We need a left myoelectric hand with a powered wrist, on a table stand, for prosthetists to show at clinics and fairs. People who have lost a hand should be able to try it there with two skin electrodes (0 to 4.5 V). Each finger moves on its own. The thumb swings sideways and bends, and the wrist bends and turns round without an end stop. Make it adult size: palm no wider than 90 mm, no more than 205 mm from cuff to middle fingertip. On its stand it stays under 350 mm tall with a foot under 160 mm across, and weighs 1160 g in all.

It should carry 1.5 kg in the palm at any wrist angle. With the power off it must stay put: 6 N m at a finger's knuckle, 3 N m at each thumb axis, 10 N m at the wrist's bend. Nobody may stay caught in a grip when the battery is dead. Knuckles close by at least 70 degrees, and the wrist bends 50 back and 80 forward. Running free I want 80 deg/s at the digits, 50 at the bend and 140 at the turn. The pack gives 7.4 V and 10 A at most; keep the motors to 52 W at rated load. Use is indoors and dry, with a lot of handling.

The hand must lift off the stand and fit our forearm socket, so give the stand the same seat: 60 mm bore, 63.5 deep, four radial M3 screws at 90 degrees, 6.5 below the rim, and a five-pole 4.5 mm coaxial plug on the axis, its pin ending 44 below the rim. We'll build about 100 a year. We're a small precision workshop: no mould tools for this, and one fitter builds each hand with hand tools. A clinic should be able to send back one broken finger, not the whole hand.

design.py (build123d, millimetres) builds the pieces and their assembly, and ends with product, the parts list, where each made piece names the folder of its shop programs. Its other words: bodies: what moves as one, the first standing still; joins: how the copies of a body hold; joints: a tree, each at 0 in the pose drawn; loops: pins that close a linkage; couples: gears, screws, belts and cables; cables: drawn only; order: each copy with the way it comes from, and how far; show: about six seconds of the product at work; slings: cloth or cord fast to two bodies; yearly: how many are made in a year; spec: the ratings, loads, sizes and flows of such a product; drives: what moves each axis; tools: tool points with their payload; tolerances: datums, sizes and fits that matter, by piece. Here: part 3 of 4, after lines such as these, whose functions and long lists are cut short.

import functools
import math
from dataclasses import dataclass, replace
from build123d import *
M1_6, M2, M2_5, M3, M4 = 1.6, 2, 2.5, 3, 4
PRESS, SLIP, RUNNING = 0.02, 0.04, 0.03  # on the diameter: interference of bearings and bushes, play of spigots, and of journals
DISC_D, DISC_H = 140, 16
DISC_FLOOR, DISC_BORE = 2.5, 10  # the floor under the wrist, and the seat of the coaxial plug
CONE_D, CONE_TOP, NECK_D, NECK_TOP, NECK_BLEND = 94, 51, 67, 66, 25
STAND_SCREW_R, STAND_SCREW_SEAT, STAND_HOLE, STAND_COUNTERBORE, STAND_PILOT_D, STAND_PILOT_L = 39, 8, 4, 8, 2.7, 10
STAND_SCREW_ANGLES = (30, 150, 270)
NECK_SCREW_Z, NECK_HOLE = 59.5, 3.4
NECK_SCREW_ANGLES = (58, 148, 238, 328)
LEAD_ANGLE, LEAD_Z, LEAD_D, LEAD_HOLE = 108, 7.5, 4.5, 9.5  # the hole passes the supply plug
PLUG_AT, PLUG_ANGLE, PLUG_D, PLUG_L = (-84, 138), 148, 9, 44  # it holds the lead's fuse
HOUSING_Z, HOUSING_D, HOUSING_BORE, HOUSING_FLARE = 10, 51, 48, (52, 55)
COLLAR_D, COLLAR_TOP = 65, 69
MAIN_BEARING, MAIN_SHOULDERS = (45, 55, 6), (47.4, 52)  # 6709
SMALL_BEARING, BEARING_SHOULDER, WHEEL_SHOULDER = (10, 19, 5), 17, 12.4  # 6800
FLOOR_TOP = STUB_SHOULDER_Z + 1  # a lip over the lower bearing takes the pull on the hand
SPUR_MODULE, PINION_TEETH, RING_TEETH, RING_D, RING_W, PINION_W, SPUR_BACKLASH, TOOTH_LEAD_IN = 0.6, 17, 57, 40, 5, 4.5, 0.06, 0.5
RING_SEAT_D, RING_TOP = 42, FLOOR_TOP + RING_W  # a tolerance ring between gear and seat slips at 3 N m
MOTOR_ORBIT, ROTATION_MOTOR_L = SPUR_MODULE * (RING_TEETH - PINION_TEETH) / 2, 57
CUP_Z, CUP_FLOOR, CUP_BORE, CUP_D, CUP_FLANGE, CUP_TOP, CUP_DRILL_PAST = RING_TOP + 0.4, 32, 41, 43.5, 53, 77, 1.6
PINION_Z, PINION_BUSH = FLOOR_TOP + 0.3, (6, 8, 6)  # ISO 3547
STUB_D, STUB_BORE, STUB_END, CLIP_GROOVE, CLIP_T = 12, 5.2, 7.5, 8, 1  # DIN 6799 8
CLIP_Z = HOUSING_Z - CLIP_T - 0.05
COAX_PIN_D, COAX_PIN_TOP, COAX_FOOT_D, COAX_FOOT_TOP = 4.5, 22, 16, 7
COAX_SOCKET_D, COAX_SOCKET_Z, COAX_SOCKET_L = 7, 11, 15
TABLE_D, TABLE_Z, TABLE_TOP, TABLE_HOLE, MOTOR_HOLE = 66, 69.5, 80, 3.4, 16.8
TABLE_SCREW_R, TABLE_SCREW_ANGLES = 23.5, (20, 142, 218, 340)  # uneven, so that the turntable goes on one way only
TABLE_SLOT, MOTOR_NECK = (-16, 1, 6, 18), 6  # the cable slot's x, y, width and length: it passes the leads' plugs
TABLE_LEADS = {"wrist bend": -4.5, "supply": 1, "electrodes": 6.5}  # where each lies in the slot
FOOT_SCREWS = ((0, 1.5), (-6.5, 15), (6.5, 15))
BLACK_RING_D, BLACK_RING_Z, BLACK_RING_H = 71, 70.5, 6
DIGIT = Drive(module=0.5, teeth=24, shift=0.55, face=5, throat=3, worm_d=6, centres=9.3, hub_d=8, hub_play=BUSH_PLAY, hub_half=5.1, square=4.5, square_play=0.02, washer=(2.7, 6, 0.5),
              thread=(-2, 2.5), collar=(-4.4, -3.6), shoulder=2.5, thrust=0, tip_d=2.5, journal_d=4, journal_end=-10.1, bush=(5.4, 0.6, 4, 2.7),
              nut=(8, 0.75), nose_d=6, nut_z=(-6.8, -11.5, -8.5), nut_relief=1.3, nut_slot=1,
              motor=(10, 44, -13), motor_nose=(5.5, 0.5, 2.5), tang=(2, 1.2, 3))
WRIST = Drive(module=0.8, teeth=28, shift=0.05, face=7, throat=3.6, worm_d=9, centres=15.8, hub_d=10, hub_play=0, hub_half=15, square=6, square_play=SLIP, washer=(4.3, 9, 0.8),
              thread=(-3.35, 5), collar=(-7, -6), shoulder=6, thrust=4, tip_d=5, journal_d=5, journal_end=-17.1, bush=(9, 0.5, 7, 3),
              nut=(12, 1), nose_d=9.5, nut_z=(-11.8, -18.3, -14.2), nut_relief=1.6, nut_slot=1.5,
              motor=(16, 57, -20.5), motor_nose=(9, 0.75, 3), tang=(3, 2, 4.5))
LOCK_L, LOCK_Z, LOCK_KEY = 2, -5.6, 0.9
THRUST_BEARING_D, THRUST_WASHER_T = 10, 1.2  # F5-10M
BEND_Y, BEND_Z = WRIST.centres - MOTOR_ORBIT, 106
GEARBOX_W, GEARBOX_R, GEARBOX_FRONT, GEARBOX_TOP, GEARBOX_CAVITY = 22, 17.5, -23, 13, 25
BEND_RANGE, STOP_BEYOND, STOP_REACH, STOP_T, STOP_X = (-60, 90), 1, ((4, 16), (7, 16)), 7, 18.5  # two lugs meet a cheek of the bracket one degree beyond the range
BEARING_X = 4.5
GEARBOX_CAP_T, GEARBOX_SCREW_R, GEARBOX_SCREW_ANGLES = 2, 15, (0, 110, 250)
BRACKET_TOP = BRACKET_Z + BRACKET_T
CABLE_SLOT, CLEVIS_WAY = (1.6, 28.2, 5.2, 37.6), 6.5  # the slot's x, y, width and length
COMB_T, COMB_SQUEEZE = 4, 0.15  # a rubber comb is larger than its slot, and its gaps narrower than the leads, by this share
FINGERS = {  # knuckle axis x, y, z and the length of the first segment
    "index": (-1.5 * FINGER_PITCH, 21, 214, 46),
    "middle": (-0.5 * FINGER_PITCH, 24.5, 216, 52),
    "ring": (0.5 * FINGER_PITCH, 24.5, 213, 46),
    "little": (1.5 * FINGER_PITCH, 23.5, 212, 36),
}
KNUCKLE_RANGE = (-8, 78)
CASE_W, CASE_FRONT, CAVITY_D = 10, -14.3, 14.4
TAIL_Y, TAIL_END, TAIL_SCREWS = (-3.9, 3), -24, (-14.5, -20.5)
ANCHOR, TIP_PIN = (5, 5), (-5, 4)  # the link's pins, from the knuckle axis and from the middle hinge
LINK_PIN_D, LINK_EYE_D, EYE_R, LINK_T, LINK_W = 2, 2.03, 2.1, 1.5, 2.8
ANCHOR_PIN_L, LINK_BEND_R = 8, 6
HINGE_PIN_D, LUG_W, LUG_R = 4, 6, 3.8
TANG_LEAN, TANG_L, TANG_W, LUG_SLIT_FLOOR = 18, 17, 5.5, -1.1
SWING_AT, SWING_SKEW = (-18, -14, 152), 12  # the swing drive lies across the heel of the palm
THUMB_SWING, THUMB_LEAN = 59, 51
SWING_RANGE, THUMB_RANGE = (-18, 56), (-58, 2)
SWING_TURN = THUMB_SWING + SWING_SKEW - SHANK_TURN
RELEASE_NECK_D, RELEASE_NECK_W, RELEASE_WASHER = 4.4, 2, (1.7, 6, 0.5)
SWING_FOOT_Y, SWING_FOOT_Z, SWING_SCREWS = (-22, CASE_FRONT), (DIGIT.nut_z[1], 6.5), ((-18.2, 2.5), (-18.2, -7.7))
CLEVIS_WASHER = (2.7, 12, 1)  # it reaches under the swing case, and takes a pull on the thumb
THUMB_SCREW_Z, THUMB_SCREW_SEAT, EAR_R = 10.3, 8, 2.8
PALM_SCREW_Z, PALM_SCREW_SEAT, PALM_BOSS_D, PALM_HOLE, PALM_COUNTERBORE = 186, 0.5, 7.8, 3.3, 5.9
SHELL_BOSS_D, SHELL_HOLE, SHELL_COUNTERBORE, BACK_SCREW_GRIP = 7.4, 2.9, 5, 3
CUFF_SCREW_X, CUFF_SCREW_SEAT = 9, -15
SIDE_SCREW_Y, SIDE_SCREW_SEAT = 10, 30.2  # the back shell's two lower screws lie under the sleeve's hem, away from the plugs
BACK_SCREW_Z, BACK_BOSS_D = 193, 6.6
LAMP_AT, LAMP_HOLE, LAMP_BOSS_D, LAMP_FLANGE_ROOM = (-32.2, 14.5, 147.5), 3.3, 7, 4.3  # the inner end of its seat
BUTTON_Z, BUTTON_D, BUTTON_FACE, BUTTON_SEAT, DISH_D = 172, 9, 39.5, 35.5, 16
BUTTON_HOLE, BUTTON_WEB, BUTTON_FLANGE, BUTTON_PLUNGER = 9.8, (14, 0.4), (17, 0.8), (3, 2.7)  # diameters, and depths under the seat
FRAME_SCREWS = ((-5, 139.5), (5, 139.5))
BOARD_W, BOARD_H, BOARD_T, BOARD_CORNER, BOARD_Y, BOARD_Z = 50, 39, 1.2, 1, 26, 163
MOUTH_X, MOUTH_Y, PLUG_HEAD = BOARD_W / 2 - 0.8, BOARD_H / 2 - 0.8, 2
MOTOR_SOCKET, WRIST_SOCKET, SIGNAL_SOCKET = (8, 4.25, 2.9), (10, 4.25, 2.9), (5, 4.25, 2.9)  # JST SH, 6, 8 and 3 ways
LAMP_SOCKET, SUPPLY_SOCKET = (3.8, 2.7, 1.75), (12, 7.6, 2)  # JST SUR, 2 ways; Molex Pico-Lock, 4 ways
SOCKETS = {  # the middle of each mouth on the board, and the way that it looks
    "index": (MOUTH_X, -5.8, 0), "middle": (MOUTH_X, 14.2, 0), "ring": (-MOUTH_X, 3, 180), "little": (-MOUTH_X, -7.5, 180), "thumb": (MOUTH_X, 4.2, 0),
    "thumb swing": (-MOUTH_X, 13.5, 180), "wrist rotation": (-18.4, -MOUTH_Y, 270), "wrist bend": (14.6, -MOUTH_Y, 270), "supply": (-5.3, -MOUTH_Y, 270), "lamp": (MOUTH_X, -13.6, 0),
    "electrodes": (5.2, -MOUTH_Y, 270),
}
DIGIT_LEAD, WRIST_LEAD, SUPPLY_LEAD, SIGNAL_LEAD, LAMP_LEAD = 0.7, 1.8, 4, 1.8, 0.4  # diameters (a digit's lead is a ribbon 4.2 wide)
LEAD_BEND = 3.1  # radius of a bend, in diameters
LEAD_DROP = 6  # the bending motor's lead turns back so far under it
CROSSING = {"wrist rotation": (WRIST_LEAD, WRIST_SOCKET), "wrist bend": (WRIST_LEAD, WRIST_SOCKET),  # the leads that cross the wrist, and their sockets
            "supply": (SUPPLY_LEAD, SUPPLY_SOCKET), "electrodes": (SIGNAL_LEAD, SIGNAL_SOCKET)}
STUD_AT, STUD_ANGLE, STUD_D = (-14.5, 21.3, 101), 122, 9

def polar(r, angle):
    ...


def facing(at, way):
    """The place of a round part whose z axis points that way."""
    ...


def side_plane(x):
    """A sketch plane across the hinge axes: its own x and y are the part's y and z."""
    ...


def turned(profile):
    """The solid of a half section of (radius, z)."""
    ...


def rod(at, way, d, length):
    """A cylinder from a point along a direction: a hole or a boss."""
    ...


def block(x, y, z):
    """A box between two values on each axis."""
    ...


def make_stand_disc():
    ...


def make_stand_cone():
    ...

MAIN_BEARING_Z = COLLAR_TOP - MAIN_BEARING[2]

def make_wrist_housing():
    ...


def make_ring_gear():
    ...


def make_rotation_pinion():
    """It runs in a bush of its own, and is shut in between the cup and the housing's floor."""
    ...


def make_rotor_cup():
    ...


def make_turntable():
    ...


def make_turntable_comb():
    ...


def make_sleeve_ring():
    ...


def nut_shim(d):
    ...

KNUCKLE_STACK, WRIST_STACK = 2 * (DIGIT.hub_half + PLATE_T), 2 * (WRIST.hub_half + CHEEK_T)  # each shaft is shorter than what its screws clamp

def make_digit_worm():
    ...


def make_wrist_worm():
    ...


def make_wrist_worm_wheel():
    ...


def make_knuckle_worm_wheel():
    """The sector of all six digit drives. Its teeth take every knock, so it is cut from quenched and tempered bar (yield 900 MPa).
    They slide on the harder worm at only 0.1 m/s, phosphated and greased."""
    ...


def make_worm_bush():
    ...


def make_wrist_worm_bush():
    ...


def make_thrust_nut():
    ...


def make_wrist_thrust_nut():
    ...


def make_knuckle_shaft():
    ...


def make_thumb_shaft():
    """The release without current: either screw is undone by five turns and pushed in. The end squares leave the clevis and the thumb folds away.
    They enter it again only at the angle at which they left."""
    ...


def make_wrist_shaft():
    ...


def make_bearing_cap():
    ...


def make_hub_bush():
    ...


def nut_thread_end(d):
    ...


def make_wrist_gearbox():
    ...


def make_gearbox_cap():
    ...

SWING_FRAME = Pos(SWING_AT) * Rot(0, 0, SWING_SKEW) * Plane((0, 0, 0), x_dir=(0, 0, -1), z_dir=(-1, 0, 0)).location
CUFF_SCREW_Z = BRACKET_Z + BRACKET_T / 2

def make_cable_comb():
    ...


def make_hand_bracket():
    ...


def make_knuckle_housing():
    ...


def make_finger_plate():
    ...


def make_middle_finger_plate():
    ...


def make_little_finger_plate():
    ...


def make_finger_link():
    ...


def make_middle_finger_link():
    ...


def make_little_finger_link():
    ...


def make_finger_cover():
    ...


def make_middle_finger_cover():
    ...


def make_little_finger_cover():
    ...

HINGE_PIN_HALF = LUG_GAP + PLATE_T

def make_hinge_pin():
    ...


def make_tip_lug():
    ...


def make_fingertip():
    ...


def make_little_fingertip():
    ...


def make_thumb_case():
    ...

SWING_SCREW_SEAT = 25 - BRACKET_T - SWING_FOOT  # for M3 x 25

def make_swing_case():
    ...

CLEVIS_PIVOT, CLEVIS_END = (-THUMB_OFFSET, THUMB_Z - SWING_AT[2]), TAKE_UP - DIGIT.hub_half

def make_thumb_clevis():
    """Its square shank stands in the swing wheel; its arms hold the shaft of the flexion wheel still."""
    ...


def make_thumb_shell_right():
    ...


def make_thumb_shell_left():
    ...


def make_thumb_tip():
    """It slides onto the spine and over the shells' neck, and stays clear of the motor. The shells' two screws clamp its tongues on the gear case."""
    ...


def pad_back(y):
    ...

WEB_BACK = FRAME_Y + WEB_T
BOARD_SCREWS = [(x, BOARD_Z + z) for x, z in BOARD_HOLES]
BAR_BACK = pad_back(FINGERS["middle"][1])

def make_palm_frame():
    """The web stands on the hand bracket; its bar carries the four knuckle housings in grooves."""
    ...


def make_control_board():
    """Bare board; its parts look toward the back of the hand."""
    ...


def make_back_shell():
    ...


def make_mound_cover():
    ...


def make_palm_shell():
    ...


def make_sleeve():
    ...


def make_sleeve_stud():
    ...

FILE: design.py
def screw(d, length, head, height, shape, key=0):
    """A screw with a "cap", "button" or "pan" head; key is its hexagon socket, or it has a cross recess."""
    rim, flat = {"cap": (0.9, 0.45), "button": (0.15, 0.2), "pan": (0.45, 0.29)}[shape]
    with BuildPart() as part:
        with BuildSketch(Plane.XZ):
            with BuildLine():
                edge, top = (head / 2, rim * height), (flat * head, height)
                Polyline(top, (0, height), (0, -length), (0.38 * d, -length), (d / 2, 0.12 * d - length), (d / 2, 0), (head / 2, 0), edge)
                Line(edge, top) if shape == "cap" else RadiusArc(edge, top, -0.6 * head)
            make_face()
        revolve(axis=Axis.Z)
        with BuildSketch(Plane.XY.offset(height)):
            if key:
                RegularPolygon(key / 2, 6, major_radius=False)
            else:
                Rectangle(0.5 * head, 0.12 * head)
                Rectangle(0.12 * head, 0.5 * head)
        extrude(amount=-0.58 * height, mode=Mode.SUBTRACT)
    return part.part


def make_lock_screw():
    with BuildPart() as part:
        add(turned([(0, -LOCK_L), (M2 / 2, -LOCK_L, 0.12 * M2), (M2 / 2, 0), (0, 0)]))
        with BuildSketch():
            RegularPolygon(LOCK_KEY / 2, 6, major_radius=False)
        extrude(amount=-0.4 * LOCK_L, mode=Mode.SUBTRACT)
    return part.part


def tube(bore, outside, low, high):
    return turned([(bore / 2, low), (outside / 2, low), (outside / 2, high), (bore / 2, high)])


def make_thrust_bearing_washer():
    return tube(WRIST.journal_d, THRUST_BEARING_D, 0, THRUST_WASHER_T)


def make_thrust_bearing_seat():
    """The housing washer, with cage and balls."""
    return tube(WRIST.journal_d + 0.2, THRUST_BEARING_D, THRUST_WASHER_T + 0.03, WRIST.thrust)


def make_tolerance_ring():
    return tube(RING_D - SLIP, RING_SEAT_D + SLIP, 0, RING_W)


def make_pinion_bush():
    bore, outside, length = PINION_BUSH
    return tube(bore, outside + SLIP, 0, length)


def washer(bore, outside, thick):
    return tube(bore, outside, 0, thick)


def dowel(d, length):
    return turned([(0, 0), (d / 2, 0, 0.2), (d / 2, length, 0.2), (0, length)])


def bearing_ring(sizes, outer):
    bore, outside, width = sizes
    parting = bore / 2 + (outside - bore) * 0.16
    low, high = (parting + 0.05, outside / 2) if outer else (bore / 2, parting)
    inside, rim = ((), (0.3,)) if outer else ((0.3,), ())
    return turned([(low, 0, *inside), (high, 0, *rim), (high, width, *rim), (low, width, *inside)])


def make_rotor_clip():
    with BuildPart() as clip:
        with BuildSketch():
            Circle(CLIP_GROOVE)
            Circle(CLIP_GROOVE / 2, mode=Mode.SUBTRACT)
            Rectangle(CLIP_GROOVE + 1, 0.85 * CLIP_GROOVE, align=(Align.MIN, Align.CENTER), mode=Mode.SUBTRACT)
        extrude(amount=CLIP_T)
    return clip.part


def gearmotor(d, length):
    """Encoder, motor and planetary head below z = 0, and the threaded nose above."""
    r, (nose, _, nose_l) = d.motor[0] / 2, d.motor_nose
    return turned([(0, -length), (r - 0.3, -length), (r - 0.3, 4 - length), (r, 4 - length), (r, 0, 0.2), (nose / 2, 0), (nose / 2, nose_l, 0.3),
                   (d.tang[0] / 2 + 0.02, nose_l), (d.tang[0] / 2 + 0.02, -3), (0, -3)])


def gearmotor_shaft(d):
    (across, flats, length), nose_l = d.tang, d.motor_nose[2]
    with BuildPart() as shaft:
        add(rod((0, 0, -2.95), (0, 0, 1), across, 2.95 + nose_l + length))
        add([block((way * flats / 2, way * across), (-across, across), (nose_l + 0.3, nose_l + length)) for way in (-1, 1)], mode=Mode.SUBTRACT)
    return shaft.part


def make_coaxial_plug():
    """Five contact rings on a pin, as in a forearm socket; its rubber foot lets it find the hand's socket."""
    spigot = DISC_BORE / 2 + 0.15
    return turned([(0, 0.3), (spigot, 0.3, 0.5), (spigot, DISC_FLOOR), (COAX_FOOT_D / 2, DISC_FLOOR), (COAX_FOOT_D / 2, COAX_FOOT_TOP, 0.3), (COAX_PIN_D / 2, COAX_FOOT_TOP),
                   (COAX_PIN_D / 2, COAX_PIN_TOP, 1), (0, COAX_PIN_TOP)])


def make_coaxial_socket():
    """It turns on the plug, and pulls off it with the hand."""
    bore, outside, deep = COAX_PIN_D / 2 + RUNNING, COAX_SOCKET_D / 2 + SLIP, COAX_PIN_TOP + 1 - COAX_SOCKET_Z
    return turned([(bore, 0, 0.4), (outside, 0, 0.6), (outside, COAX_SOCKET_L, 0.3), (0, COAX_SOCKET_L), (0, deep), (bore, deep)])


def make_lead_grommet():
    """It is slit to go round the lead, and squeezes it."""
    return turned([(LEAD_D / 2 - 0.15, -10), (LEAD_HOLE / 2 + 0.25, -10, 0.5), (LEAD_HOLE / 2 + 0.25, 0), (LEAD_D / 2 - 0.15, 0)])


def make_supply_plug():
    return turned([(0, 0), (LEAD_D / 2 + 0.5, 0), (PLUG_D / 2, 8), (PLUG_D / 2, PLUG_L - 6, 0.4), (3.3, PLUG_L - 6), (3.3, PLUG_L), (2.8, PLUG_L), (2.8, PLUG_L - 5), (0, PLUG_L - 5)])


def plug_nose(size, tight=0):
    width, depth, height = size
    half = (width + tight) / 2 - 0.8
    return block((1.2 - depth, 0), (-half, half), (0.4, height - 0.6))


def socket(size):
    """A side-entry socket on the board; its mouth looks along +x."""
    width, depth, height = size
    with BuildPart() as part:
        add(block((-depth, 0), (-width / 2, width / 2), (0, height)))
        add(plug_nose(size), mode=Mode.SUBTRACT)
    return part.part


def plug(size):
    width, _, height = size
    with BuildPart() as part:
        add([block((0, PLUG_HEAD), (0.5 - width / 2, width / 2 - 0.5), (0.1, height)), plug_nose(size, PRESS)])
    return part.part


def make_lamp():
    with BuildPart() as lamp:
        add(turned([(0, 0), (1.9, 0), (1.9, 1), (1.5, 1), (1.5, 5.16), (0, 5.16)]))
        fillet(lamp.edges().sort_by(Axis.Z)[-1], 1.49)
        add(block((-1.5, 1.5), (-0.25, 0.25), (-4, 0)))
    return lamp.part


def make_button():
    """Rubber key on a web that springs it back and seals the hole; its plunger stands 0.6 over the switch on the board."""
    (web, relief), (flange, thick), (plunger, reach), face = BUTTON_WEB, BUTTON_FLANGE, BUTTON_PLUNGER, BUTTON_FACE - BUTTON_SEAT
    with BuildPart() as cap:
        add(turned([(0, -reach), (plunger / 2, -reach), (plunger / 2, -thick), (flange / 2, -thick), (flange / 2, 0), (web / 2, 0), (web / 2, -relief), (BUTTON_D / 2, -relief), (BUTTON_D / 2, face), (0, face)]))
        fillet(cap.edges().sort_by(Axis.Z)[-1], 1.5)
    return cap.part


# ================================================================ places
X, Y, Z = Vector(1, 0, 0), Vector(0, 1, 0), Vector(0, 0, 1)
KNUCKLES = [Pos(x, y, z) for x, y, z, _ in FINGERS.values()]
HINGES = [Pos(x, y, z + length) for x, y, z, length in FINGERS.values()]
CLEVIS = Pos(SWING_AT) * Rot(0, 0, -THUMB_SWING)
THUMB_AXIS = CLEVIS * Pos(0, *CLEVIS_PIVOT)
THUMB = THUMB_AXIS * Rot(THUMB_LEAN, 0, 0)
BEND = Pos(0, BEND_Y, BEND_Z)
BOARD = Plane((0, BOARD_Y, BOARD_Z), x_dir=(-1, 0, 0), z_dir=(0, 1, 0)).location
# The six digit drives (index to little finger, thumb flexion, thumb swing): each one's frame, and how far its wheel stands turned.
DRIVES = [*((k, 0) for k in KNUCKLES), (THUMB * Rot(0, 180, 0), THUMB_LEAN), (SWING_FRAME, SWING_TURN)]
ROTATION_MOTOR = Plane((MOTOR_ORBIT, 0, CUP_FLOOR), x_dir=X, z_dir=-Z).location
COAX_END = Pos(0, 0, COAX_SOCKET_Z + COAX_SOCKET_L)
BENDING_MOTOR = BEND * Pos(0, -WRIST.centres, WRIST.motor[2])
LEAD_TURN_Z = BENDING_MOTOR.position.Z - WRIST.motor[1] - LEAD_DROP
LAMP = Plane(LAMP_AT, x_dir=Z, z_dir=-X).location
SUPPLY_PLUG = facing((*PLUG_AT, PLUG_D / 2), (*polar(1, PLUG_ANGLE), 0))
MOTORS = list(SOCKETS)[:8]
DIGIT_MOTORS, WRIST_MOTORS = MOTORS[:6], MOTORS[6:]


def socket_place(name):
    x, y, angle = SOCKETS[name]
    return BOARD * Pos(x, y, BOARD_T) * Rot(0, 0, angle)


def wheel_place(frame, turn):
    return frame * Rot(turn, 0, 0) * Plane((0, 0, 0), x_dir=(0, -1, 0), z_dir=(-1, 0, 0)).location


def on_worm(d, frame, z=0, turn=None):
    """A place on the worm's axis; with the wheel's turn, it is clocked into mesh."""
    return frame * Pos(0, -d.centres, z) * Rot(0, 0, 0 if turn is None else 90 + d.teeth * turn)


def both_ends(frame, half, at=(0, 0)):
    return [frame * facing((way * half, *at), way * X) for way in (-1, 1)]


def along_x(frame, x, at=(0, 0)):
    return frame * Pos(0, *at) * side_plane(x).location


if __name__ == "__main__":
    main_bearing, small_bearing = ([bearing_ring(sizes, outer) for outer in (False, True)] for sizes in (MAIN_BEARING, SMALL_BEARING))
    small_bearing_places = [Pos(0, 0, HOUSING_Z), along_x(BEND, BEARING_X), along_x(BEND, -BEARING_X - SMALL_BEARING[2])]
    digit_motor, digit_motor_shaft, motor_socket, motor_plug = gearmotor(DIGIT, DIGIT.motor[1]), gearmotor_shaft(DIGIT), socket(MOTOR_SOCKET), plug(MOTOR_SOCKET)
    wrist_socket, wrist_plug = socket(WRIST_SOCKET), plug(WRIST_SOCKET)

    knuckle_housing, sector, bearing_cap, hub_bush = make_knuckle_housing(), make_knuckle_worm_wheel(), make_bearing_cap(), make_hub_bush()
    digit_worm, worm_bush, nut, knuckle_shaft, nut_lock = make_digit_worm(), make_worm_bush(), make_thrust_nut(), make_knuckle_shaft(), make_lock_screw()
    shim, shaft_washer, wrist_washer, release_washer = nut_shim(DIGIT), washer(*DIGIT.washer), washer(*WRIST.washer), washer(*RELEASE_WASHER)
    thrust_washer, thrust_seat = make_thrust_bearing_washer(), make_thrust_bearing_seat()
    thrust_places = [on_worm(WRIST, BEND, WRIST.shoulder), on_worm(WRIST, BEND, WRIST.collar[0]) * Rot(180, 0, 0)]
    plate, middle_plate, little_plate = make_finger_plate(), make_middle_finger_plate(), make_little_finger_plate()
    link, cover, lug, hinge_pin, tip = make_finger_link(), make_finger_cover(), make_tip_lug(), make_hinge_pin(), make_fingertip()
    anchor_pin, tip_pin = dowel(LINK_PIN_D, ANCHOR_PIN_L), dowel(LINK_PIN_D, LUG_W)
    stand_screw, button_m3, button_m4 = screw(3.5, 16, 6.6, 2.9, "pan"), screw(3, 8, 5.7, 1.65, "button", 2), screw(4, 8, 7.6, 2.2, "button", 2.5)
    hinge_screw, axis_screw, cover_screw = (screw(2.5, length, 4.7, 1.4, "button", 1.5) for length in (4, 5, 6))
    frame_screw, thumb_screw = screw(2.5, 8, 4.5, 2.5, "cap", 2), screw(2, 6, 3.8, 2, "cap", 1.5)
    long_screw, release_screw = screw(3, 25, 5.6, 2.4, "pan"), screw(1.6, 5, 3, 1.6, "cap", 1.5)
    index, middle, ring_finger, little = KNUCKLES
    sides = (Rot(0, 0, 0), Rot(0, 0, 180))
    assembly = Compound(children=[
        Location() * make_stand_disc(),  # Stand disc-1
        Location() * make_stand_cone(),  # Stand cone-1
        *[facing((*polar(STAND_SCREW_R, a), STAND_SCREW_SEAT), -Z) * stand_screw for a in STAND_SCREW_ANGLES],  # Stand screw
        facing((*polar(DISC_D / 2 - 0.5, LEAD_ANGLE), LEAD_Z), (*polar(1, LEAD_ANGLE), 0)) * make_lead_grommet(),  # Lead grommet-1
        SUPPLY_PLUG * make_supply_plug(),  # Supply plug-1
        *[facing((*polar(NECK_D / 2, a), NECK_SCREW_Z), (*polar(1, a), 0)) * button_m3 for a in NECK_SCREW_ANGLES],  # Neck screw
        Location() * make_wrist_housing(),  # Wrist housing-1
        Pos(0, 0, FLOOR_TOP) * make_tolerance_ring(),  # Tolerance ring-1
        Pos(0, 0, FLOOR_TOP) * make_ring_gear(),  # Ring gear-1
        Location() * make_coaxial_plug(),  # Coaxial plug-1
        Pos(0, 0, COAX_SOCKET_Z) * make_coaxial_socket(),  # Coaxial socket-1
        Pos(0, 0, MAIN_BEARING_Z) * main_bearing[0],  # Main bearing inner ring-1
        Pos(0, 0, MAIN_BEARING_Z) * main_bearing[1],  # Main bearing outer ring-1
        *[place * small_bearing[0] for place in small_bearing_places],  # Bearing inner ring
        *[place * small_bearing[1] for place in small_bearing_places],  # Bearing outer ring
        Location() * make_rotor_cup(),  # Rotor cup-1
        Pos(MOTOR_ORBIT, 0, CUP_Z) * make_pinion_bush(),  # Pinion bush-1
        Pos(0, 0, CLIP_Z + 0.025) * make_rotor_clip(),  # Rotor clip-1
        ROTATION_MOTOR * gearmotor(WRIST, ROTATION_MOTOR_L),  # Rotation gearmotor-1
        ROTATION_MOTOR * gearmotor_shaft(WRIST),  # Rotation gearmotor shaft-1
        BENDING_MOTOR * gearmotor(WRIST, WRIST.motor[1]),  # Bending gearmotor-1
        on_worm(WRIST, BEND, WRIST.motor[2], 0) * gearmotor_shaft(WRIST),  # Bending gearmotor shaft-1
        Pos(MOTOR_ORBIT, 0, PINION_Z) * make_rotation_pinion(),  # Rotation pinion-1
        Location() * make_turntable(),  # Turntable-1
        Pos(*TABLE_SLOT[:2], CUP_TOP) * Rot(0, 0, 90) * make_turntable_comb(),  # Turntable comb-1
        *[Pos(*polar(TABLE_SCREW_R, a), TABLE_TOP) * button_m3 for a in TABLE_SCREW_ANGLES],  # Turntable screw
        BEND * make_wrist_gearbox(),  # Wrist gearbox-1
        *[facing((x, y, CUP_TOP), -Z) * button_m3 for x, y in FOOT_SCREWS],  # Gearbox foot screw
        along_x(BEND, -GEARBOX_W / 2) * make_gearbox_cap(),  # Gearbox cap-1
        *[BEND * facing((-GEARBOX_W / 2 - GEARBOX_CAP_T, *polar(GEARBOX_SCREW_R, a)), -X) * cover_screw for a in GEARBOX_SCREW_ANGLES],  # Gearbox cap screw
        wheel_place(BEND, 0) * make_wrist_worm_wheel(),  # Wrist worm wheel-1
        on_worm(WRIST, BEND, 0, 0) * make_wrist_worm(),  # Wrist worm-1
        *[place * thrust_washer for place in thrust_places],  # Thrust bearing washer
        *[place * thrust_seat for place in thrust_places],  # Thrust bearing seat
        on_worm(WRIST, BEND, WRIST.bush_z) * make_wrist_worm_bush(),  # Wrist worm bush-1
        on_worm(WRIST, BEND) * make_wrist_thrust_nut(),  # Wrist thrust nut-1
        on_worm(WRIST, BEND) * nut_shim(WRIST),  # Wrist nut shim-1
        along_x(BEND, 0) * make_wrist_shaft(),  # Wrist shaft-1
        *[place * wrist_washer for place in both_ends(BEND, WRIST_STACK / 2)],  # Wrist shaft washer
        *[place * button_m4 for place in both_ends(BEND, WRIST_STACK / 2 + WRIST.washer[2])],  # Wrist shaft screw
        Location() * make_sleeve(),  # Sleeve-1
        Pos(0, 0, BLACK_RING_Z) * make_sleeve_ring(),  # Sleeve ring-1
        facing(STUD_AT, (*polar(1, STUD_ANGLE), 0)) * make_sleeve_stud(),  # Sleeve stud-1
        Location() * make_hand_bracket(),  # Hand bracket-1
        Pos(*CABLE_SLOT[:2], BRACKET_TOP - COMB_T) * make_cable_comb(),  # Cable comb-1
        Location() * make_palm_frame(),  # Palm frame-1
        *[facing((x, WEB_BACK, z), Y) * button_m3 for x, z in FRAME_SCREWS],  # Frame screw
        BOARD * make_control_board(),  # Control board-1
        *[facing((x, BOARD_Y + BOARD_T, z), Y) * cover_screw for x, z in BOARD_SCREWS],  # Board screw
        *[socket_place(name) * motor_socket for name in DIGIT_MOTORS],  # Motor socket
        *[socket_place(name) * motor_plug for name in DIGIT_MOTORS],  # Motor plug
        *[socket_place(name) * wrist_socket for name in WRIST_MOTORS],  # Wrist motor socket
        *[socket_place(name) * wrist_plug for name in WRIST_MOTORS],  # Wrist motor plug
        socket_place("supply") * socket(SUPPLY_SOCKET),  # Inlet socket-1
        socket_place("supply") * plug(SUPPLY_SOCKET),  # Inlet plug-1
        socket_place("lamp") * socket(LAMP_SOCKET),  # Lamp socket-1
        socket_place("lamp") * plug(LAMP_SOCKET),  # Lamp plug-1
        socket_place("electrodes") * socket(SIGNAL_SOCKET),  # Signal socket-1
        socket_place("electrodes") * plug(SIGNAL_SOCKET),  # Signal plug-1
        Location() * make_back_shell(),  # Back shell-1
        *[end * cover_screw for end in both_ends(Location(), SIDE_SCREW_SEAT, (SIDE_SCREW_Y, CUFF_SCREW_Z))],  # Back shell screw
        facing((0, BAR_BACK + BACK_SCREW_GRIP, BACK_SCREW_Z), Y) * cover_screw,  # Back shell screw-3
        Location() * make_palm_shell(),  # Palm shell-1
        facing((0, PALM_SCREW_SEAT, PALM_SCREW_Z), -Y) * long_screw,  # Palm screw-1
        Location() * make_mound_cover(),  # Mound cover-1
        *[facing((way * CUFF_SCREW_X, CUFF_SCREW_SEAT, CUFF_SCREW_Z), -Y) * cover_screw for way in (-1, 1)],  # Cuff screw
        LAMP * make_lamp(),  # Lamp-1
        facing((0, BUTTON_SEAT, BUTTON_Z), Y) * make_button(),  # Button cap-1
        *[place * knuckle_housing for place in KNUCKLES],  # Knuckle housing
        *[facing((x, pad_back(y), z + dz), Y) * frame_screw for x, y, z, _ in FINGERS.values() for dz in TAIL_SCREWS],  # Knuckle screw
        DRIVES[4][0] * make_thumb_case(),  # Thumb case-1
        SWING_FRAME * make_swing_case(),  # Swing case-1
        *[SWING_FRAME * facing((-SWING_SCREW_SEAT, y, z), -X) * long_screw for y, z in SWING_SCREWS],  # Swing case screw
        *[wheel_place(*drive) * sector for drive in DRIVES],  # Knuckle worm wheel
        *[along_x(frame, -CASE_W / 2) * bearing_cap for frame, _ in DRIVES],  # Bearing cap
        *[frame * facing((CASE_W / 2, 0, 0), -X) * hub_bush for frame, _ in DRIVES],  # Hub bush
        *[on_worm(DIGIT, frame, 0, turn) * digit_worm for frame, turn in DRIVES],  # Digit worm
        *[on_worm(DIGIT, frame, DIGIT.bush_z) * worm_bush for frame, _ in DRIVES],  # Worm bush
        *[on_worm(DIGIT, frame) * nut for frame, _ in DRIVES],  # Thrust nut
        *[on_worm(DIGIT, frame) * shim for frame, _ in DRIVES],  # Nut shim
        *[frame * facing((-DIGIT.nose_d / 2 - LOCK_L, -DIGIT.centres, LOCK_Z), -X) * nut_lock for frame, _ in DRIVES],  # Lock screw
        *[on_worm(DIGIT, frame, DIGIT.motor[2]) * digit_motor for frame, _ in DRIVES],  # Digit gearmotor
        *[on_worm(DIGIT, frame, DIGIT.motor[2], turn) * digit_motor_shaft for frame, turn in DRIVES],  # Digit gearmotor shaft
        *[along_x(place, 0) * knuckle_shaft for place in KNUCKLES],  # Knuckle shaft
        *[end * shaft_washer for place in KNUCKLES for end in both_ends(place, KNUCKLE_STACK / 2)],  # Shaft washer
        *[end * axis_screw for place in KNUCKLES for end in both_ends(place, KNUCKLE_STACK / 2 + DIGIT.washer[2])],  # Shaft screw
        along_x(THUMB_AXIS, 0) * make_thumb_shaft(),  # Thumb shaft-1
        *[end * release_washer for end in both_ends(THUMB_AXIS, KNUCKLE_STACK / 2)],  # Release washer
        *[end * release_screw for end in both_ends(THUMB_AXIS, KNUCKLE_STACK / 2 + RELEASE_WASHER[2])],  # Release screw
        *[place * side * plate for place in (index, ring_finger) for side in sides],  # Finger plate
        *[middle * side * middle_plate for side in sides],  # Middle finger plate
        *[little * side * little_plate for side in sides],  # Little finger plate
        *[place * cover for place in (index, ring_finger)],  # Finger cover
        middle * make_middle_finger_cover(),  # Middle finger cover-1
        little * make_little_finger_cover(),  # Little finger cover-1
        *[place * link for place in (index, ring_finger)],  # Finger link
        middle * make_middle_finger_link(),  # Middle finger link-1
        little * make_little_finger_link(),  # Little finger link-1
        *[along_x(place, CASE_W / 2 - ANCHOR_PIN_L, ANCHOR) * anchor_pin for place in KNUCKLES],  # Anchor pin
        *[along_x(place, -LUG_W / 2, TIP_PIN) * tip_pin for place in HINGES],  # Link pin
        *[place * lug for place in HINGES],  # Tip lug
        *[along_x(place, 0) * hinge_pin for place in HINGES],  # Hinge pin
        *[end * hinge_screw for place in HINGES for end in both_ends(place, HINGE_PIN_HALF)],  # Hinge screw
        *[place * tip for place in HINGES[:3]],  # Fingertip
        HINGES[3] * make_little_fingertip(),  # Little fingertip-1
        CLEVIS * make_thumb_clevis(),  # Thumb clevis-1
        CLEVIS * facing((0, 0, -DIGIT.hub_half), -Z) * washer(*CLEVIS_WASHER),  # Clevis washer-1
        CLEVIS * facing((0, 0, -DIGIT.hub_half - CLEVIS_WASHER[2]), -Z) * axis_screw,  # Clevis screw-1
        THUMB * make_thumb_shell_left(),  # Thumb shell left-1
        THUMB * make_thumb_shell_right(),  # Thumb shell right-1
        *[end * thumb_screw for end in both_ends(THUMB, THUMB_SCREW_SEAT, (0, THUMB_SCREW_Z))],  # Thumb shell screw
        THUMB * make_thumb_tip(),  # Thumb tip-1
    ])


# ================================================================ product
def point(frame, *at):
    return [round(v, 3) for v in (frame * Pos(*at)).position]


def way(frame, *along):
    return [round(v, 4) for v in (frame * Pos(*along)).position - frame.position]


def copies(piece, *numbers):
    return [f"{piece}-{n}" for n in numbers]


def put(names, coming=None, travel=30, **more):
    names = [names] if isinstance(names, str) else names
    return {"put": names, **({} if coming is None else {"from": list(coming), "travel": travel}), **more}


def radial(angle):
    return [round(v, 4) for v in (*polar(1, angle), 0)]


def made(material, finish, *names, **more):
    return {name: {"folder": name.lower().replace(" ", "_"), "material": material, "finish": finish, **more} for name in names}


def bought(what, *names, **more):
    return {name: {"bought": what, **more} for name in names}


def thread(male, size, start, end):
    return {"male": male, "d": size[0], "pitch": size[1], "from": list(start), "to": list(end)}


def nut_threads(d):
    return [thread(True, d.nut, (0, 0, d.nut_seat + d.nut_relief), (0, 0, d.nut_z[0])),
            thread(False, d.motor_nose, (0, 0, d.motor[2]), (0, 0, d.motor[2] + d.motor_nose[2] + 2 * d.motor_nose[1]))]


def case_threads(d):
    return [thread(False, d.nut, (0, -d.centres, d.nut_z[1]), (0, -d.centres, nut_thread_end(d)))]


def nose_threads(d):
    return [thread(True, d.motor_nose, (0, 0, 0), (0, 0, d.motor_nose[2]))]


WHITE, CREAM, BRONZE, STAINLESS, AL, AL7 = "#ebe8dc paint", "#f0e2b0 plastic", "phosphor bronze", "stainless steel 303", "aluminium 6061-T6", "aluminium 7075-T6"
A2, GRIP = "stainless steel", "#ebe8dc rubber"  # the tips have a sprayed skin of polyurethane rubber, to grip
DIGIT_MOTOR = "coreless DC gear motor 10 x 44, 7.4 V 3 W, planetary gearbox 64:1, 360 rpm without load, 0.1 N m at 0.7 A, with Hall encoder and suppression capacitor"
ROTATION_GEARMOTOR = "coreless DC gear motor 16 x 57, 7.4 V 6 W, planetary gearbox 188:1 with roller back-lock (brake 1.2 N m), 90 rpm without load, 0.65 N m at 1.2 A, with Hall encoder and suppression capacitor"
BENDING_GEARMOTOR = "coreless DC gear motor 16 x 57, 7.4 V 8 W, planetary gearbox 62:1 with roller back-lock (brake 1.2 N m), 280 rpm without load, 0.28 N m at 1.5 A, with Hall encoder and suppression capacitor"
THRUST_BEARING = "thrust ball bearing F5-10M, 5 x 10 x 4"
PIECES = {
    **made("PA6", CREAM, "Stand disc", "Stand cone"),
    **made(AL, "#d2b040 anodised aluminium", "Wrist housing"),
    **made(AL, "aluminium", "Rotor cup", "Turntable", "Gearbox cap", "Hand bracket", "Palm frame"),
    **made(AL, "aluminium", "Wrist gearbox", threads=case_threads(WRIST)),
    **made("acetal (POM)", "black plastic", "Sleeve ring"),
    **made("alloy steel 42CrMo4", "blackened steel", "Ring gear", "Rotation pinion", "Thumb clevis", "Knuckle worm wheel"),
    **made("stainless steel 420", "stainless steel", "Digit worm", "Wrist worm", "Knuckle shaft", "Thumb shaft", "Wrist shaft"),
    **made(BRONZE, "bronze", "Wrist worm wheel", "Worm bush", "Wrist worm bush", "Bearing cap", "Hub bush"),
    **made(BRONZE, "bronze", "Thrust nut", threads=nut_threads(DIGIT)),
    **made(BRONZE, "bronze", "Wrist thrust nut", threads=nut_threads(WRIST)),
    **made(STAINLESS, "stainless steel", "Hinge pin"),
    **made(AL7, "nickel", "Knuckle housing", threads=case_threads(DIGIT)),
    **made(AL7, "nickel", "Tip lug"),
    **made(AL7, "black anodised aluminium", "Thumb case", "Swing case", threads=case_threads(DIGIT)),
    **made("stainless spring steel 301", "stainless steel", "Finger plate", "Middle finger plate", "Little finger plate"),
    **made("stainless spring steel 301", "stainless steel", "Finger link", "Middle finger link", "Little finger link"),
    **made("PA12", WHITE, "Back shell", "Palm shell", "Mound cover", "Finger cover", "Middle finger cover", "Little finger cover", "Thumb shell left", "Thumb shell right"),
    **made("PA12", GRIP, "Fingertip", "Little fingertip", "Thumb tip"),
    **made("rubber EPDM", "black rubber", "Cable comb", "Turntable comb"),
    **made("FR4", "green", "Control board"),
    **bought(DIGIT_MOTOR, "Digit gearmotor", finish="steel", grams=18, threads=nose_threads(DIGIT)),
    **bought(DIGIT_MOTOR, "Digit gearmotor shaft", finish="steel"),
    **bought(ROTATION_GEARMOTOR, "Rotation gearmotor", finish="steel", grams=56, threads=nose_threads(WRIST)),
    **bought(ROTATION_GEARMOTOR, "Rotation gearmotor shaft", finish="steel"),
    **bought(BENDING_GEARMOTOR, "Bending gearmotor", finish="steel", grams=56, threads=nose_threads(WRIST)),
    **bought(BENDING_GEARMOTOR, "Bending gearmotor shaft", finish="steel"),
    **bought("JST SM06B-SRSS-TB socket, 6 ways of 1 A", "Motor socket", finish="white plastic", material="PA6"),
    **bought("JST SHR-06V keyed plug, 6 ways of 1 A", "Motor plug", finish="white plastic", material="PA6"),
    **bought("JST SM08B-SRSS-TB socket, 8 ways of 1 A", "Wrist motor socket", finish="white plastic", material="PA6"),
    **bought("JST SHR-08V keyed plug, 8 ways of 1 A", "Wrist motor plug", finish="white plastic", material="PA6"),
    **bought("JST SM03B-SRSS-TB socket, 3 ways of 1 A", "Signal socket", finish="white plastic", material="PA6"),
    **bought("JST SHR-03V keyed plug, 3 ways of 1 A", "Signal plug", finish="white plastic", material="PA6"),
    **bought("JST SM02B-SURS-TF socket, 2 ways of 0.5 A", "Lamp socket", finish="white plastic", material="PA6"),
    **bought("JST 02SUR-32S keyed plug, 2 ways of 0.5 A", "Lamp plug", finish="white plastic", material="PA6"),
    **bought("Molex Pico-Lock 205338 socket, 4 ways of 5.5 A", "Inlet socket", finish="black plastic", material="PA6"),
    **bought("Molex Pico-Lock 205341 keyed plug, 4 ways of 5.5 A", "Inlet plug", finish="black plastic", material="PA6"),
    **bought("keyed round supply plug, 5 poles, 7.4 V 12 A, with a 10 A fuse 5 x 20 in its plus pole", "Supply plug", finish="#ddd8c0 plastic", grams=4),
    **bought("coaxial rotary wrist plug 4.5 mm on a rubber foot, 5 poles, 7.4 V 12 A", "Coaxial plug", finish="black rubber", material="rubber", grams=3),
    **bought("coaxial rotary wrist socket (slip ring) for a 4.5 mm plug, 5 poles, 7.4 V 12 A", "Coaxial socket", finish="black plastic", grams=2),
    **bought("tolerance ring 40 x 42 x 5 of corrugated spring strip, slips at 3 N m", "Tolerance ring", finish=A2, material="stainless spring steel 301", grams=1.3),
    **bought("wrapped bush ISO 3547, PTFE-lined, 6 x 8 x 6", "Pinion bush", finish="bronze", material=BRONZE),
    **bought(THRUST_BEARING, "Thrust bearing washer", finish="steel", grams=0.5),
    **bought(THRUST_BEARING, "Thrust bearing seat", finish="steel", grams=0.8),
    **bought("shim ring 8 x 10 x 0.2, chosen from 0.1 to 0.3", "Nut shim", finish=A2, material="stainless steel 304"),
    **bought("shim ring 12 x 16 x 0.2, chosen from 0.1 to 0.3", "Wrist nut shim", finish=A2, material="stainless steel 304"),
    **bought("thin-section ball bearing 6709-2RS, 45 x 55 x 6", "Main bearing inner ring", finish="steel", grams=9),
    **bought("thin-section ball bearing 6709-2RS, 45 x 55 x 6", "Main bearing outer ring", finish="steel", grams=16),
    **bought("BEARING 6800", "Bearing inner ring", "Bearing outer ring"),
    **bought("DIN6799 8", "Rotor clip"),
    **bought("elastic tubular knit, 65 wide, hemmed", "Sleeve", finish="#d9d6cc fabric", material="fabric", grams=6),
    **bought("riveted press stud 9 mm", "Sleeve stud", finish="nickel", grams=0.8, set=True),
    **bought("slit strain relief bush for 4.5 mm cable", "Lead grommet", finish="#e6e0c8 rubber", material="rubber", grams=0.7),
    **bought("LED 3", "Lamp", finish="red"),
    **bought("rubber key 9 mm with web and flange", "Button cap", finish="#e0c030 rubber", material="rubber NBR", grams=0.4),
    # The thrust nuts, the motors' noses, the lock screws and the screws in shafts, hinge pins and clevis are set with medium thread lock; the release screws have a nylon patch.
    # The squares of the fingers and of the clevis's shank are bedded in retaining compound; the thumb's shaft is greased.
    **bought("TAPPING 3.5x16", "Stand screw"),
    **bought("ISO7380 M3x8", "Neck screw", "Turntable screw", "Gearbox foot screw", "Frame screw", finish=A2),
    **bought("ISO7380 M4x8", "Wrist shaft screw", finish=A2),
    **bought("ISO7380 M2.5x4", "Hinge screw", finish=A2),
    **bought("ISO7380 M2.5x5", "Shaft screw", "Clevis screw", finish=A2),
    **bought("ISO7380 M2.5x6", "Gearbox cap screw", "Board screw", "Back shell screw", "Cuff screw", finish=A2),
    **bought("ISO4762 M2.5x8", "Knuckle screw", finish=A2),
    **bought("ISO4762 M2x6", "Thumb shell screw", finish=A2),
    **bought("ISO7045 M3x25", "Palm screw", "Swing case screw", finish=A2),
    **bought("ISO4026 M2x2", "Lock screw", finish=A2),
    **bought("ISO4762 M1.6x5", "Release screw", finish=A2),
    **bought("large washer M1.6, 1.7 x 6 x 0.5", "Release washer", finish=A2, material="stainless steel 304"),
    **bought("large washer M2.5, 2.7 x 12 x 1", "Clevis washer", finish=A2, material="stainless steel 304"),
    **bought("ISO7089 M2.5", "Shaft washer", finish=A2),
    **bought("ISO7089 M4", "Wrist shaft washer", finish=A2),
    **bought("ISO2338 2x8", "Anchor pin"),
    **bought("ISO2338 2x6", "Link pin"),
}

HERE = Location()
UP, DOWN, LEFT, RIGHT, FRONT, BACK = (0, 0, 1), (0, 0, -1), (-1, 0, 0), (1, 0, 0), (0, -1, 0), (0, 1, 0)
DRIVE_NAMES = [*FINGERS, "thumb", "thumb swing"]
CASES = [*copies("Knuckle housing", 1, 2, 3, 4), "Thumb case-1", "Swing case-1"]
WHEELS = copies("Knuckle worm wheel", *range(1, 7))
PLATES = [copies("Finger plate", 1, 2), copies("Middle finger plate", 1, 2), copies("Finger plate", 3, 4), copies("Little finger plate", 1, 2)]
COVERS = ["Finger cover-1", "Middle finger cover-1", "Finger cover-2", "Little finger cover-1"]
LINKS = ["Finger link-1", "Middle finger link-1", "Finger link-2", "Little finger link-1"]
TIPS = [*copies("Fingertip", 1, 2, 3), "Little fingertip-1"]
BOARD_SOCKETS, BOARD_PLUGS = ([*copies(f"Motor {half}", *range(1, 7)), *copies(f"Wrist motor {half}", 1, 2), f"Inlet {half}-1", f"Lamp {half}-1", f"Signal {half}-1"] for half in ("socket", "plug"))


def drive_fittings(n):
    """What is fast in the case of digit drive n."""
    return [CASES[n - 1], *(f"{piece}-{n}" for piece in ("Bearing cap", "Hub bush", "Worm bush", "Thrust nut", "Nut shim", "Lock screw", "Digit gearmotor"))]


def drive_steps(n):
    frame = DRIVES[n - 1][0]
    below, side = way(frame, 0, 0, -1), way(frame, -1, 0, 0)
    return [put(CASES[n - 1]), put(f"Worm bush-{n}", below), put(f"Hub bush-{n}", way(frame, 1, 0, 0), 6), put(WHEELS[n - 1], side, 15), put(f"Bearing cap-{n}", side, 10),
            put(f"Digit worm-{n}", below, 32, lead=DIGIT.lead, at=point(frame, 0, -DIGIT.centres, 0)), put(f"Nut shim-{n}", below, 25), put(f"Thrust nut-{n}", below, 25),
            put(f"Lock screw-{n}", side, 6), put([f"Digit gearmotor-{n}", f"Digit gearmotor shaft-{n}"], below, 20)]


def from_both_sides(piece, n, frame, travel=8):
    return [put(f"{piece}-{2 * n - 1 + k}", way(frame, side, 0, 0), travel) for k, side in enumerate((-1, 1))]


def plug_steps(*names):
    return [put(plug, path=[way(socket_place(name), 22 if name == "supply" else 5, 0, 0), [0, 15, 0]]) for plug, name in zip(BOARD_PLUGS, SOCKETS) if name in names]


def finger_steps(n, name):
    return [{"group": f"{name} first segment", "steps": [put(COVERS[n - 1]), put(PLATES[n - 1], DOWN, 65)]},
            {"group": f"{name} finger", "steps": [
                *drive_steps(n), put(LINKS[n - 1], UP, 15), put(f"Anchor pin-{n}", RIGHT, 12), put(f"@{name} first segment", (0, -0.16, 0.987), 75),
                put(f"Knuckle shaft-{n}", RIGHT, 20), *from_both_sides("Shaft washer", n, HERE), *from_both_sides("Shaft screw", n, HERE),
                put(f"Tip lug-{n}", UP, 15), put(f"Hinge pin-{n}", RIGHT, 15),
                *from_both_sides("Hinge screw", n, HERE), put(f"Link pin-{n}", RIGHT, 12), put(TIPS[n - 1], (0, *polar(1, 90 + TANG_LEAN)), 20)]}]


BODIES = {
    "stand": [],
    "wrist": ["Rotor cup-1", "Pinion bush-1", "Turntable comb-1", "Rotor clip-1", "Coaxial socket-1", "Main bearing inner ring-1", "Bearing inner ring-1", *copies("Bearing outer ring", 2, 3), "Turntable-1",
              *copies("Turntable screw", 1, 2, 3, 4), "Wrist gearbox-1", *copies("Gearbox foot screw", 1, 2, 3), "Gearbox cap-1", *copies("Gearbox cap screw", 1, 2, 3),
              "Wrist worm bush-1", "Wrist thrust nut-1", "Wrist nut shim-1", *copies("Thrust bearing seat", 1, 2), "Rotation gearmotor-1", "Bending gearmotor-1", "Sleeve-1", "Sleeve ring-1", "Sleeve stud-1"],
    "rotation pinion": ["Rotation pinion-1", "Rotation gearmotor shaft-1"],
    "wrist worm": ["Wrist worm-1", "Bending gearmotor shaft-1", *copies("Thrust bearing washer", 1, 2)],
    "palm": ["Hand bracket-1", "Cable comb-1", "Wrist worm wheel-1", "Wrist shaft-1", *copies("Wrist shaft washer", 1, 2), *copies("Wrist shaft screw", 1, 2),
             *copies("Bearing inner ring", 2, 3), "Palm frame-1", *copies("Frame screw", 1, 2),
             "Control board-1", *BOARD_SOCKETS, *BOARD_PLUGS, *copies("Board screw", 1, 2, 3, 4), "Back shell-1", *copies("Back shell screw", 1, 2, 3), "Palm shell-1", "Palm screw-1", "Mound cover-1",
             *copies("Cuff screw", 1, 2), "Lamp-1", "Button cap-1", *copies("Knuckle screw", *range(1, 9)), *copies("Anchor pin", 1, 2, 3, 4), *copies("Swing case screw", 1, 2),
             *(name for n in (1, 2, 3, 4, 6) for name in drive_fittings(n))],
    "thumb clevis": ["Thumb clevis-1", "Clevis washer-1", "Clevis screw-1", *WHEELS[4:], "Thumb shaft-1", *copies("Release washer", 1, 2), *copies("Release screw", 1, 2)],
    "thumb": [*drive_fittings(5), "Thumb shell left-1", "Thumb shell right-1", *copies("Thumb shell screw", 1, 2), "Thumb tip-1"],
    **{f"{name} worm": [f"Digit worm-{n}", f"Digit gearmotor shaft-{n}"] for n, name in enumerate(DRIVE_NAMES, 1)},
}
# The ranges are the controller's, which counts Hall pulses and keeps the count while it is off, when no axis can move.
# The fingers, both axes of the thumb and the wrist's bend have metal stops one degree beyond them, against which the count is set.
# The wrist's rotation is endless and needs no datum: its wearer steers it by sight.
JOINTS = [
    {"name": "wrist rotation", "type": "hinge", "on": "stand", "moves": "wrist", "at": [0, 0, COLLAR_TOP], "axis": UP},
    {"name": "rotation pinion", "type": "hinge", "on": "wrist", "moves": "rotation pinion", "at": [MOTOR_ORBIT, 0, CUP_Z], "axis": UP},
    {"name": "wrist bend", "type": "hinge", "on": "wrist", "moves": "palm", "at": point(BEND, 0, 0, 0), "axis": RIGHT, "range": BEND_RANGE},
    {"name": "wrist worm", "type": "hinge", "on": "wrist", "moves": "wrist worm", "at": point(BEND, 0, -WRIST.centres, 0), "axis": UP},
    {"name": "thumb swing", "type": "hinge", "on": "palm", "moves": "thumb clevis", "at": SWING_AT, "axis": UP, "range": SWING_RANGE},
    {"name": "thumb", "type": "hinge", "on": "thumb clevis", "moves": "thumb", "at": point(THUMB, 0, 0, 0), "axis": way(THUMB, 1, 0, 0), "range": THUMB_RANGE},
]
COUPLES = [
    {"follows": "rotation pinion", "drive": "wrist rotation", "ratio": -RING_TEETH / PINION_TEETH, "between": ["Rotation pinion-1", "Ring gear-1"]},
    {"follows": "wrist worm", "drive": "wrist bend", "ratio": WRIST.teeth, "between": ["Wrist worm-1", "Wrist worm wheel-1"]},
]
JOINS = [
    ["Lead grommet-1", "Stand disc-1", "press"], ["Coaxial plug-1", "Stand disc-1", "press"], ["Coaxial socket-1", "Rotor cup-1", "press"], ["Turntable comb-1", "Turntable-1", "press"],
    ["Tolerance ring-1", "Wrist housing-1", "press"], ["Ring gear-1", "Tolerance ring-1", "press"], ["Bearing outer ring-1", "Wrist housing-1", "press"],
    ["Main bearing inner ring-1", "Rotor cup-1", "press"], ["Bearing outer ring-2", "Wrist gearbox-1", "press"],
    ["Bearing outer ring-3", "Gearbox cap-1", "press"], ["Pinion bush-1", "Rotor cup-1", "press"], ["Wrist worm bush-1", "Wrist gearbox-1", "press"],
    ["Sleeve ring-1", "Sleeve-1", "press"],  # the ring clamps the lower hem on the turntable; the upper hem grips the cuff by its own stretch
    ["Sleeve stud-1", "Sleeve-1", "stake"], ["Lamp-1", "Back shell-1", "glue"], ["Button cap-1", "Back shell-1", "glue"], ["Cable comb-1", "Hand bracket-1", "press"],
    *([name, "Control board-1", "solder"] for name in BOARD_SOCKETS),
    *([name, seat, "press"] for name, seat in zip(BOARD_PLUGS, BOARD_SOCKETS)),  # they hold by a friction lock, the inlet's by a latch, and come out by hand
]
LOOPS, FINGER_STEPS = [], []
for n, (name, knuckle, hinge) in enumerate(zip(FINGERS, KNUCKLES, HINGES), 1):
    pairs = [copy for piece in ("Shaft washer", "Shaft screw", "Hinge screw") for copy in copies(piece, 2 * n - 1, 2 * n)]
    BODIES[f"{name} first segment"] = [WHEELS[n - 1], f"Knuckle shaft-{n}", *PLATES[n - 1], COVERS[n - 1], f"Hinge pin-{n}", *pairs]
    BODIES[f"{name} tip"] = [f"Tip lug-{n}", f"Link pin-{n}", TIPS[n - 1]]
    BODIES[f"{name} link"] = [LINKS[n - 1]]
    JOINTS += [{"name": name, "type": "hinge", "on": "palm", "moves": f"{name} first segment", "at": point(knuckle, 0, 0, 0), "axis": RIGHT, "range": KNUCKLE_RANGE},
               {"name": f"{name} middle hinge", "type": "hinge", "on": f"{name} first segment", "moves": f"{name} tip", "at": point(hinge, 0, 0, 0), "axis": RIGHT},
               {"name": f"{name} link", "type": "hinge", "on": "palm", "moves": f"{name} link", "at": point(knuckle, 0, *ANCHOR), "axis": RIGHT}]
    LOOPS.append({"between": [f"{name} link", f"{name} tip"], "at": point(hinge, 0, *TIP_PIN), "axis": RIGHT})
    JOINS += [[f"Anchor pin-{n}", CASES[n - 1], "press"], [f"Link pin-{n}", f"Tip lug-{n}", "press"]]  # H7/m6, with retaining compound in the outer end
    JOINS.append([TIPS[n - 1], f"Tip lug-{n}", "glue"])
    FINGER_STEPS += finger_steps(n, name)
for n, (name, (frame, _)) in enumerate(zip(DRIVE_NAMES, DRIVES), 1):
    JOINTS.append({"name": f"{name} worm", "type": "hinge", "on": "thumb" if name == "thumb" else "palm", "moves": f"{name} worm", "at": point(frame, 0, -DIGIT.centres, 0), "axis": way(frame, 0, 0, 1)})
    COUPLES.append({"follows": f"{name} worm", "drive": name, "ratio": -DIGIT.teeth if name == "thumb swing" else DIGIT.teeth, "between": [f"Digit worm-{n}", WHEELS[n - 1]]})
    JOINS += [[f"Worm bush-{n}", CASES[n - 1], "press"], [f"Bearing cap-{n}", CASES[n - 1], "press"], [f"Hub bush-{n}", CASES[n - 1], "press"]]

ORDER = [
    *FINGER_STEPS,
    {"group": "swing drive", "steps": drive_steps(6)},
    {"group": "thumb", "steps": [
        *drive_steps(5), put("Thumb clevis-1", DOWN, 25), put("Thumb shaft-1", way(THUMB, 1, 0, 0), 20), *from_both_sides("Release washer", 1, THUMB), *from_both_sides("Release screw", 1, THUMB),
        put("Thumb shell left-1", way(THUMB, -1, 0, 0), 15), put("Thumb shell right-1", way(THUMB, 1, 0, 0), 15),
        put("Thumb tip-1", way(THUMB, 0, 0, 1), 50), *from_both_sides("Thumb shell screw", 1, THUMB, 12)]},
    {"group": "back", "steps": [put("Back shell-1"), put("Lamp-1", path=[[8, 0, 0], [0, -25, 0]]), put("Button cap-1", FRONT, 40)]},
    {"group": "board", "steps": [put("Control board-1"), put(BOARD_SOCKETS, BACK, 10)]},

    {"group": "hand", "steps": [
        put("Hand bracket-1"), put("@swing drive", UP), put(copies("Swing case screw", 1, 2), UP), put("Palm frame-1", BACK), put(copies("Frame screw", 1, 2), BACK, 12),
        *(step for n, name in enumerate(FINGERS, 1) for step in (put(f"@{name} finger", UP, 60), put(copies("Knuckle screw", 2 * n - 1, 2 * n), BACK, 12))),
        put("@board", BACK), put(copies("Board screw", 1, 2, 3, 4), BACK, 10),
        put("Palm shell-1", FRONT, 50), put("Palm screw-1", FRONT), put("Cuff screw-2", FRONT, 10), put("@thumb", path=[[0, 0, 11], [-20, -40, 0]]),
        put("Clevis washer-1", path=[[0, 0, -1], [0, -25, 0]]), put("Clevis screw-1", DOWN), put("Mound cover-1", path=[[0, -20, -15], [0, -25, 0]]), put("Cuff screw-1", FRONT, 10),
        *plug_steps(*DIGIT_MOTORS)]},
    {"group": "gearbox cap", "steps": [put("Gearbox cap-1"), put(["Bearing inner ring-3", "Bearing outer ring-3"], RIGHT, 10)]},
    {"group": "bending drive", "steps": [
        put("Wrist gearbox-1"), put("Wrist worm bush-1", DOWN, 40), put(["Thrust bearing washer-1", "Thrust bearing seat-1"], DOWN, 40), put(["Bearing inner ring-2", "Bearing outer ring-2"], LEFT),
        put("Wrist worm wheel-1", LEFT, 35), put("@gearbox cap", LEFT, 15), put(copies("Gearbox cap screw", 1, 2, 3), LEFT, 10),
        put("Wrist worm-1", DOWN, 40, lead=WRIST.lead, at=point(BEND, 0, -WRIST.centres, 0)), put(["Thrust bearing washer-2", "Thrust bearing seat-2"], DOWN, 25), put("Wrist nut shim-1", DOWN, 25),
        put("Wrist thrust nut-1", DOWN, 25), put(["Bending gearmotor-1", "Bending gearmotor shaft-1"], DOWN, 15), put("Turntable-1", DOWN, 55), put(copies("Gearbox foot screw", 1, 2, 3), DOWN, 15)]},
    {"group": "rotor", "steps": [
        put("Rotor cup-1"), put("Pinion bush-1", UP, 60), put("Coaxial socket-1", UP, 70), put(["Main bearing inner ring-1", "Main bearing outer ring-1"], DOWN, 65),
        put(["Rotation gearmotor-1", "Rotation gearmotor shaft-1"], UP, 60), put("Rotation pinion-1", DOWN, 25)]},
    {"group": "wrist", "steps": [
        put("Wrist housing-1"), put(["Bearing inner ring-1", "Bearing outer ring-1"], DOWN, 10), put("Tolerance ring-1", UP, 60), put("Ring gear-1", UP, 60), put("@rotor", UP, 65),
        put("Rotor clip-1", LEFT, 40), put("@bending drive", UP, 65), put(copies("Turntable screw", 1, 2, 3, 4), UP, 50), put("Turntable comb-1", path=[[0, 0, 5], [-25, 0, 0]]),
        put("Sleeve ring-1", UP, 60),  # it can't pass the hand: it waits loose here, and is pressed down once the sleeve is drawn through it
        put("@hand", UP, 40), put("Wrist shaft-1", RIGHT, 45), *from_both_sides("Wrist shaft washer", 1, HERE, 12), *from_both_sides("Wrist shaft screw", 1, HERE, 12),
        *plug_steps(*CROSSING),
        put("Cable comb-1", path=[[0, 0, -6], [0, 25, 0]]), *plug_steps("lamp"), put("@back", BACK, 50), *from_both_sides("Back shell screw", 1, HERE, 12), put("Back shell screw-3", BACK, 20),
        put("Sleeve-1", in_place="opened"), put("Sleeve stud-1", radial(STUD_ANGLE), 20)]},
    put("Stand disc-1"), put("Coaxial plug-1", UP), put("Supply plug-1", UP),  # one ready-made lead: its supply plug is passed out through the disc's hole
    put("Lead grommet-1", radial(LEAD_ANGLE), 15), put("Stand cone-1", UP), put(copies("Stand screw", 1, 2, 3), DOWN, 25), put("@wrist", UP, 70),
    *(put(f"Neck screw-{n}", radial(a), 12) for n, a in enumerate(NECK_SCREW_ANGLES, 1)),
]

# Supply: the lead brings 7.4 V (6 to 8.4), 10 A at most, from the forearm pack, through the 10 A fuse in its plug and the coaxial plug and socket (12 A) to J9 (two contacts of 5.5 A for each pole).
# Each pole has 1 mm2 of copper all the way: in the wrist as two of four fine-stranded silicone wires (0.5 mm2, 1.6 across) that are laid up without a jacket.
# Signals: the two electrodes (0 to 4.5 V) and their own return have three more poles and a lead to J11. U8 takes each against that return, at a gain of 0.7; an open line reads as rest.
# Rails on the control board: VM, 7.4 V 10 A, behind the board's own fuse and the reverse-polarity switch; 3.3 V 150 mA for the controller, U8 and the eight encoders.
# Motors: a digit has one bridge of a DRV8833 (1.5 A, trips from 2), which chops at 1 A. Each wrist motor has a DRV8874 of its own (0.2 ohm, trips from 6 A),
# which chops at 1.5 A for the rotation and 2 A for the bend. All eight take 6.9 A at their rated load, and 9.5 A at their limits.
# Each lead carries its winding (the wrist's on two contacts at each end), 3.3 V, ground and two Hall channels: middle J2 and thumb J5 (U2), wrist bend J8 (U3),
# ring J3 and thumb swing J6 (U4), index J1 and little J4 (U5), wrist rotation J7 (U7). The pilot lamp hangs on J10, with slack to lift the back shell.
# No axis needs current to hold: the worms lock the digits, and each wrist motor has a back-lock on its gearhead's output, which holds both ways.
# One holds the rotation to 4 N m at the joint; the other holds the bend, whose worm runs on ball thrust bearings and doesn't lock by itself.
# The button pulls all five drivers' sleep line low while it is pressed, and the controller then keeps it low.
# The controller measures VM and opens the hand before the pack is flat; with no current at all, the thumb's release opens a grip.


def cable(d, finish, *stretches):
    """A cable along corners, which are rounded to its bending radius. Each stretch is a body, a frame and corners in that frame."""
    corners = [(body, (frame * Pos(*at)).position) for body, frame, *points in stretches for at in points]
    ways = [(b[1] - a[1]).normalized() for a, b in zip(corners, corners[1:])]
    through = [(*corners[0], ways[0])]
    for (body, at), before, after in zip(corners[1:], ways, ways[1:]):
        reach = LEAD_BEND * d * math.tan(math.radians(before.get_angle(after)) / 2)
        through += [(body, at - before * reach, before), (body, at + after * reach, after)]
    through.append((*corners[-1], ways[-1]))
    return {"d": d, "finish": finish, "through": [[body, [round(v, 2) for v in at], [round(v, 3) for v in along]] for body, at, along in through]}


def into_plug(name, straight=3, side=0):
    """The last stretch of a lead, square into its plug on the board."""
    height = {"supply": SUPPLY_SOCKET, "lamp": LAMP_SOCKET}.get(name, MOTOR_SOCKET)[2] / 2
    return "palm", socket_place(name), (PLUG_HEAD + straight, side, height), (PLUG_HEAD, side, height)


def out_of_motor(body, frame, length, straight):
    """The first stretch of a motor's lead; the frame lies in the motor's face. It leaves on the axis, so no motor has to be clocked."""
    return body, frame, (0, 0, -length), (0, 0, -length - straight)


def digit_lead(n, *way):
    name = DRIVE_NAMES[n]
    motor = on_worm(DIGIT, DRIVES[n][0], DIGIT.motor[2])
    return cable(DIGIT_LEAD, "black plastic", out_of_motor("thumb" if name == "thumb" else "palm", motor, DIGIT.motor[1], 2.4), *way, into_plug(name))


def through_table(name, rise):
    """From here a lead passes close by the bending axis, so that it keeps its length as the wrist bends."""
    return [(TABLE_SLOT[0], TABLE_LEADS[name], z) for z in (CUP_TOP - 10, TABLE_TOP + rise)]
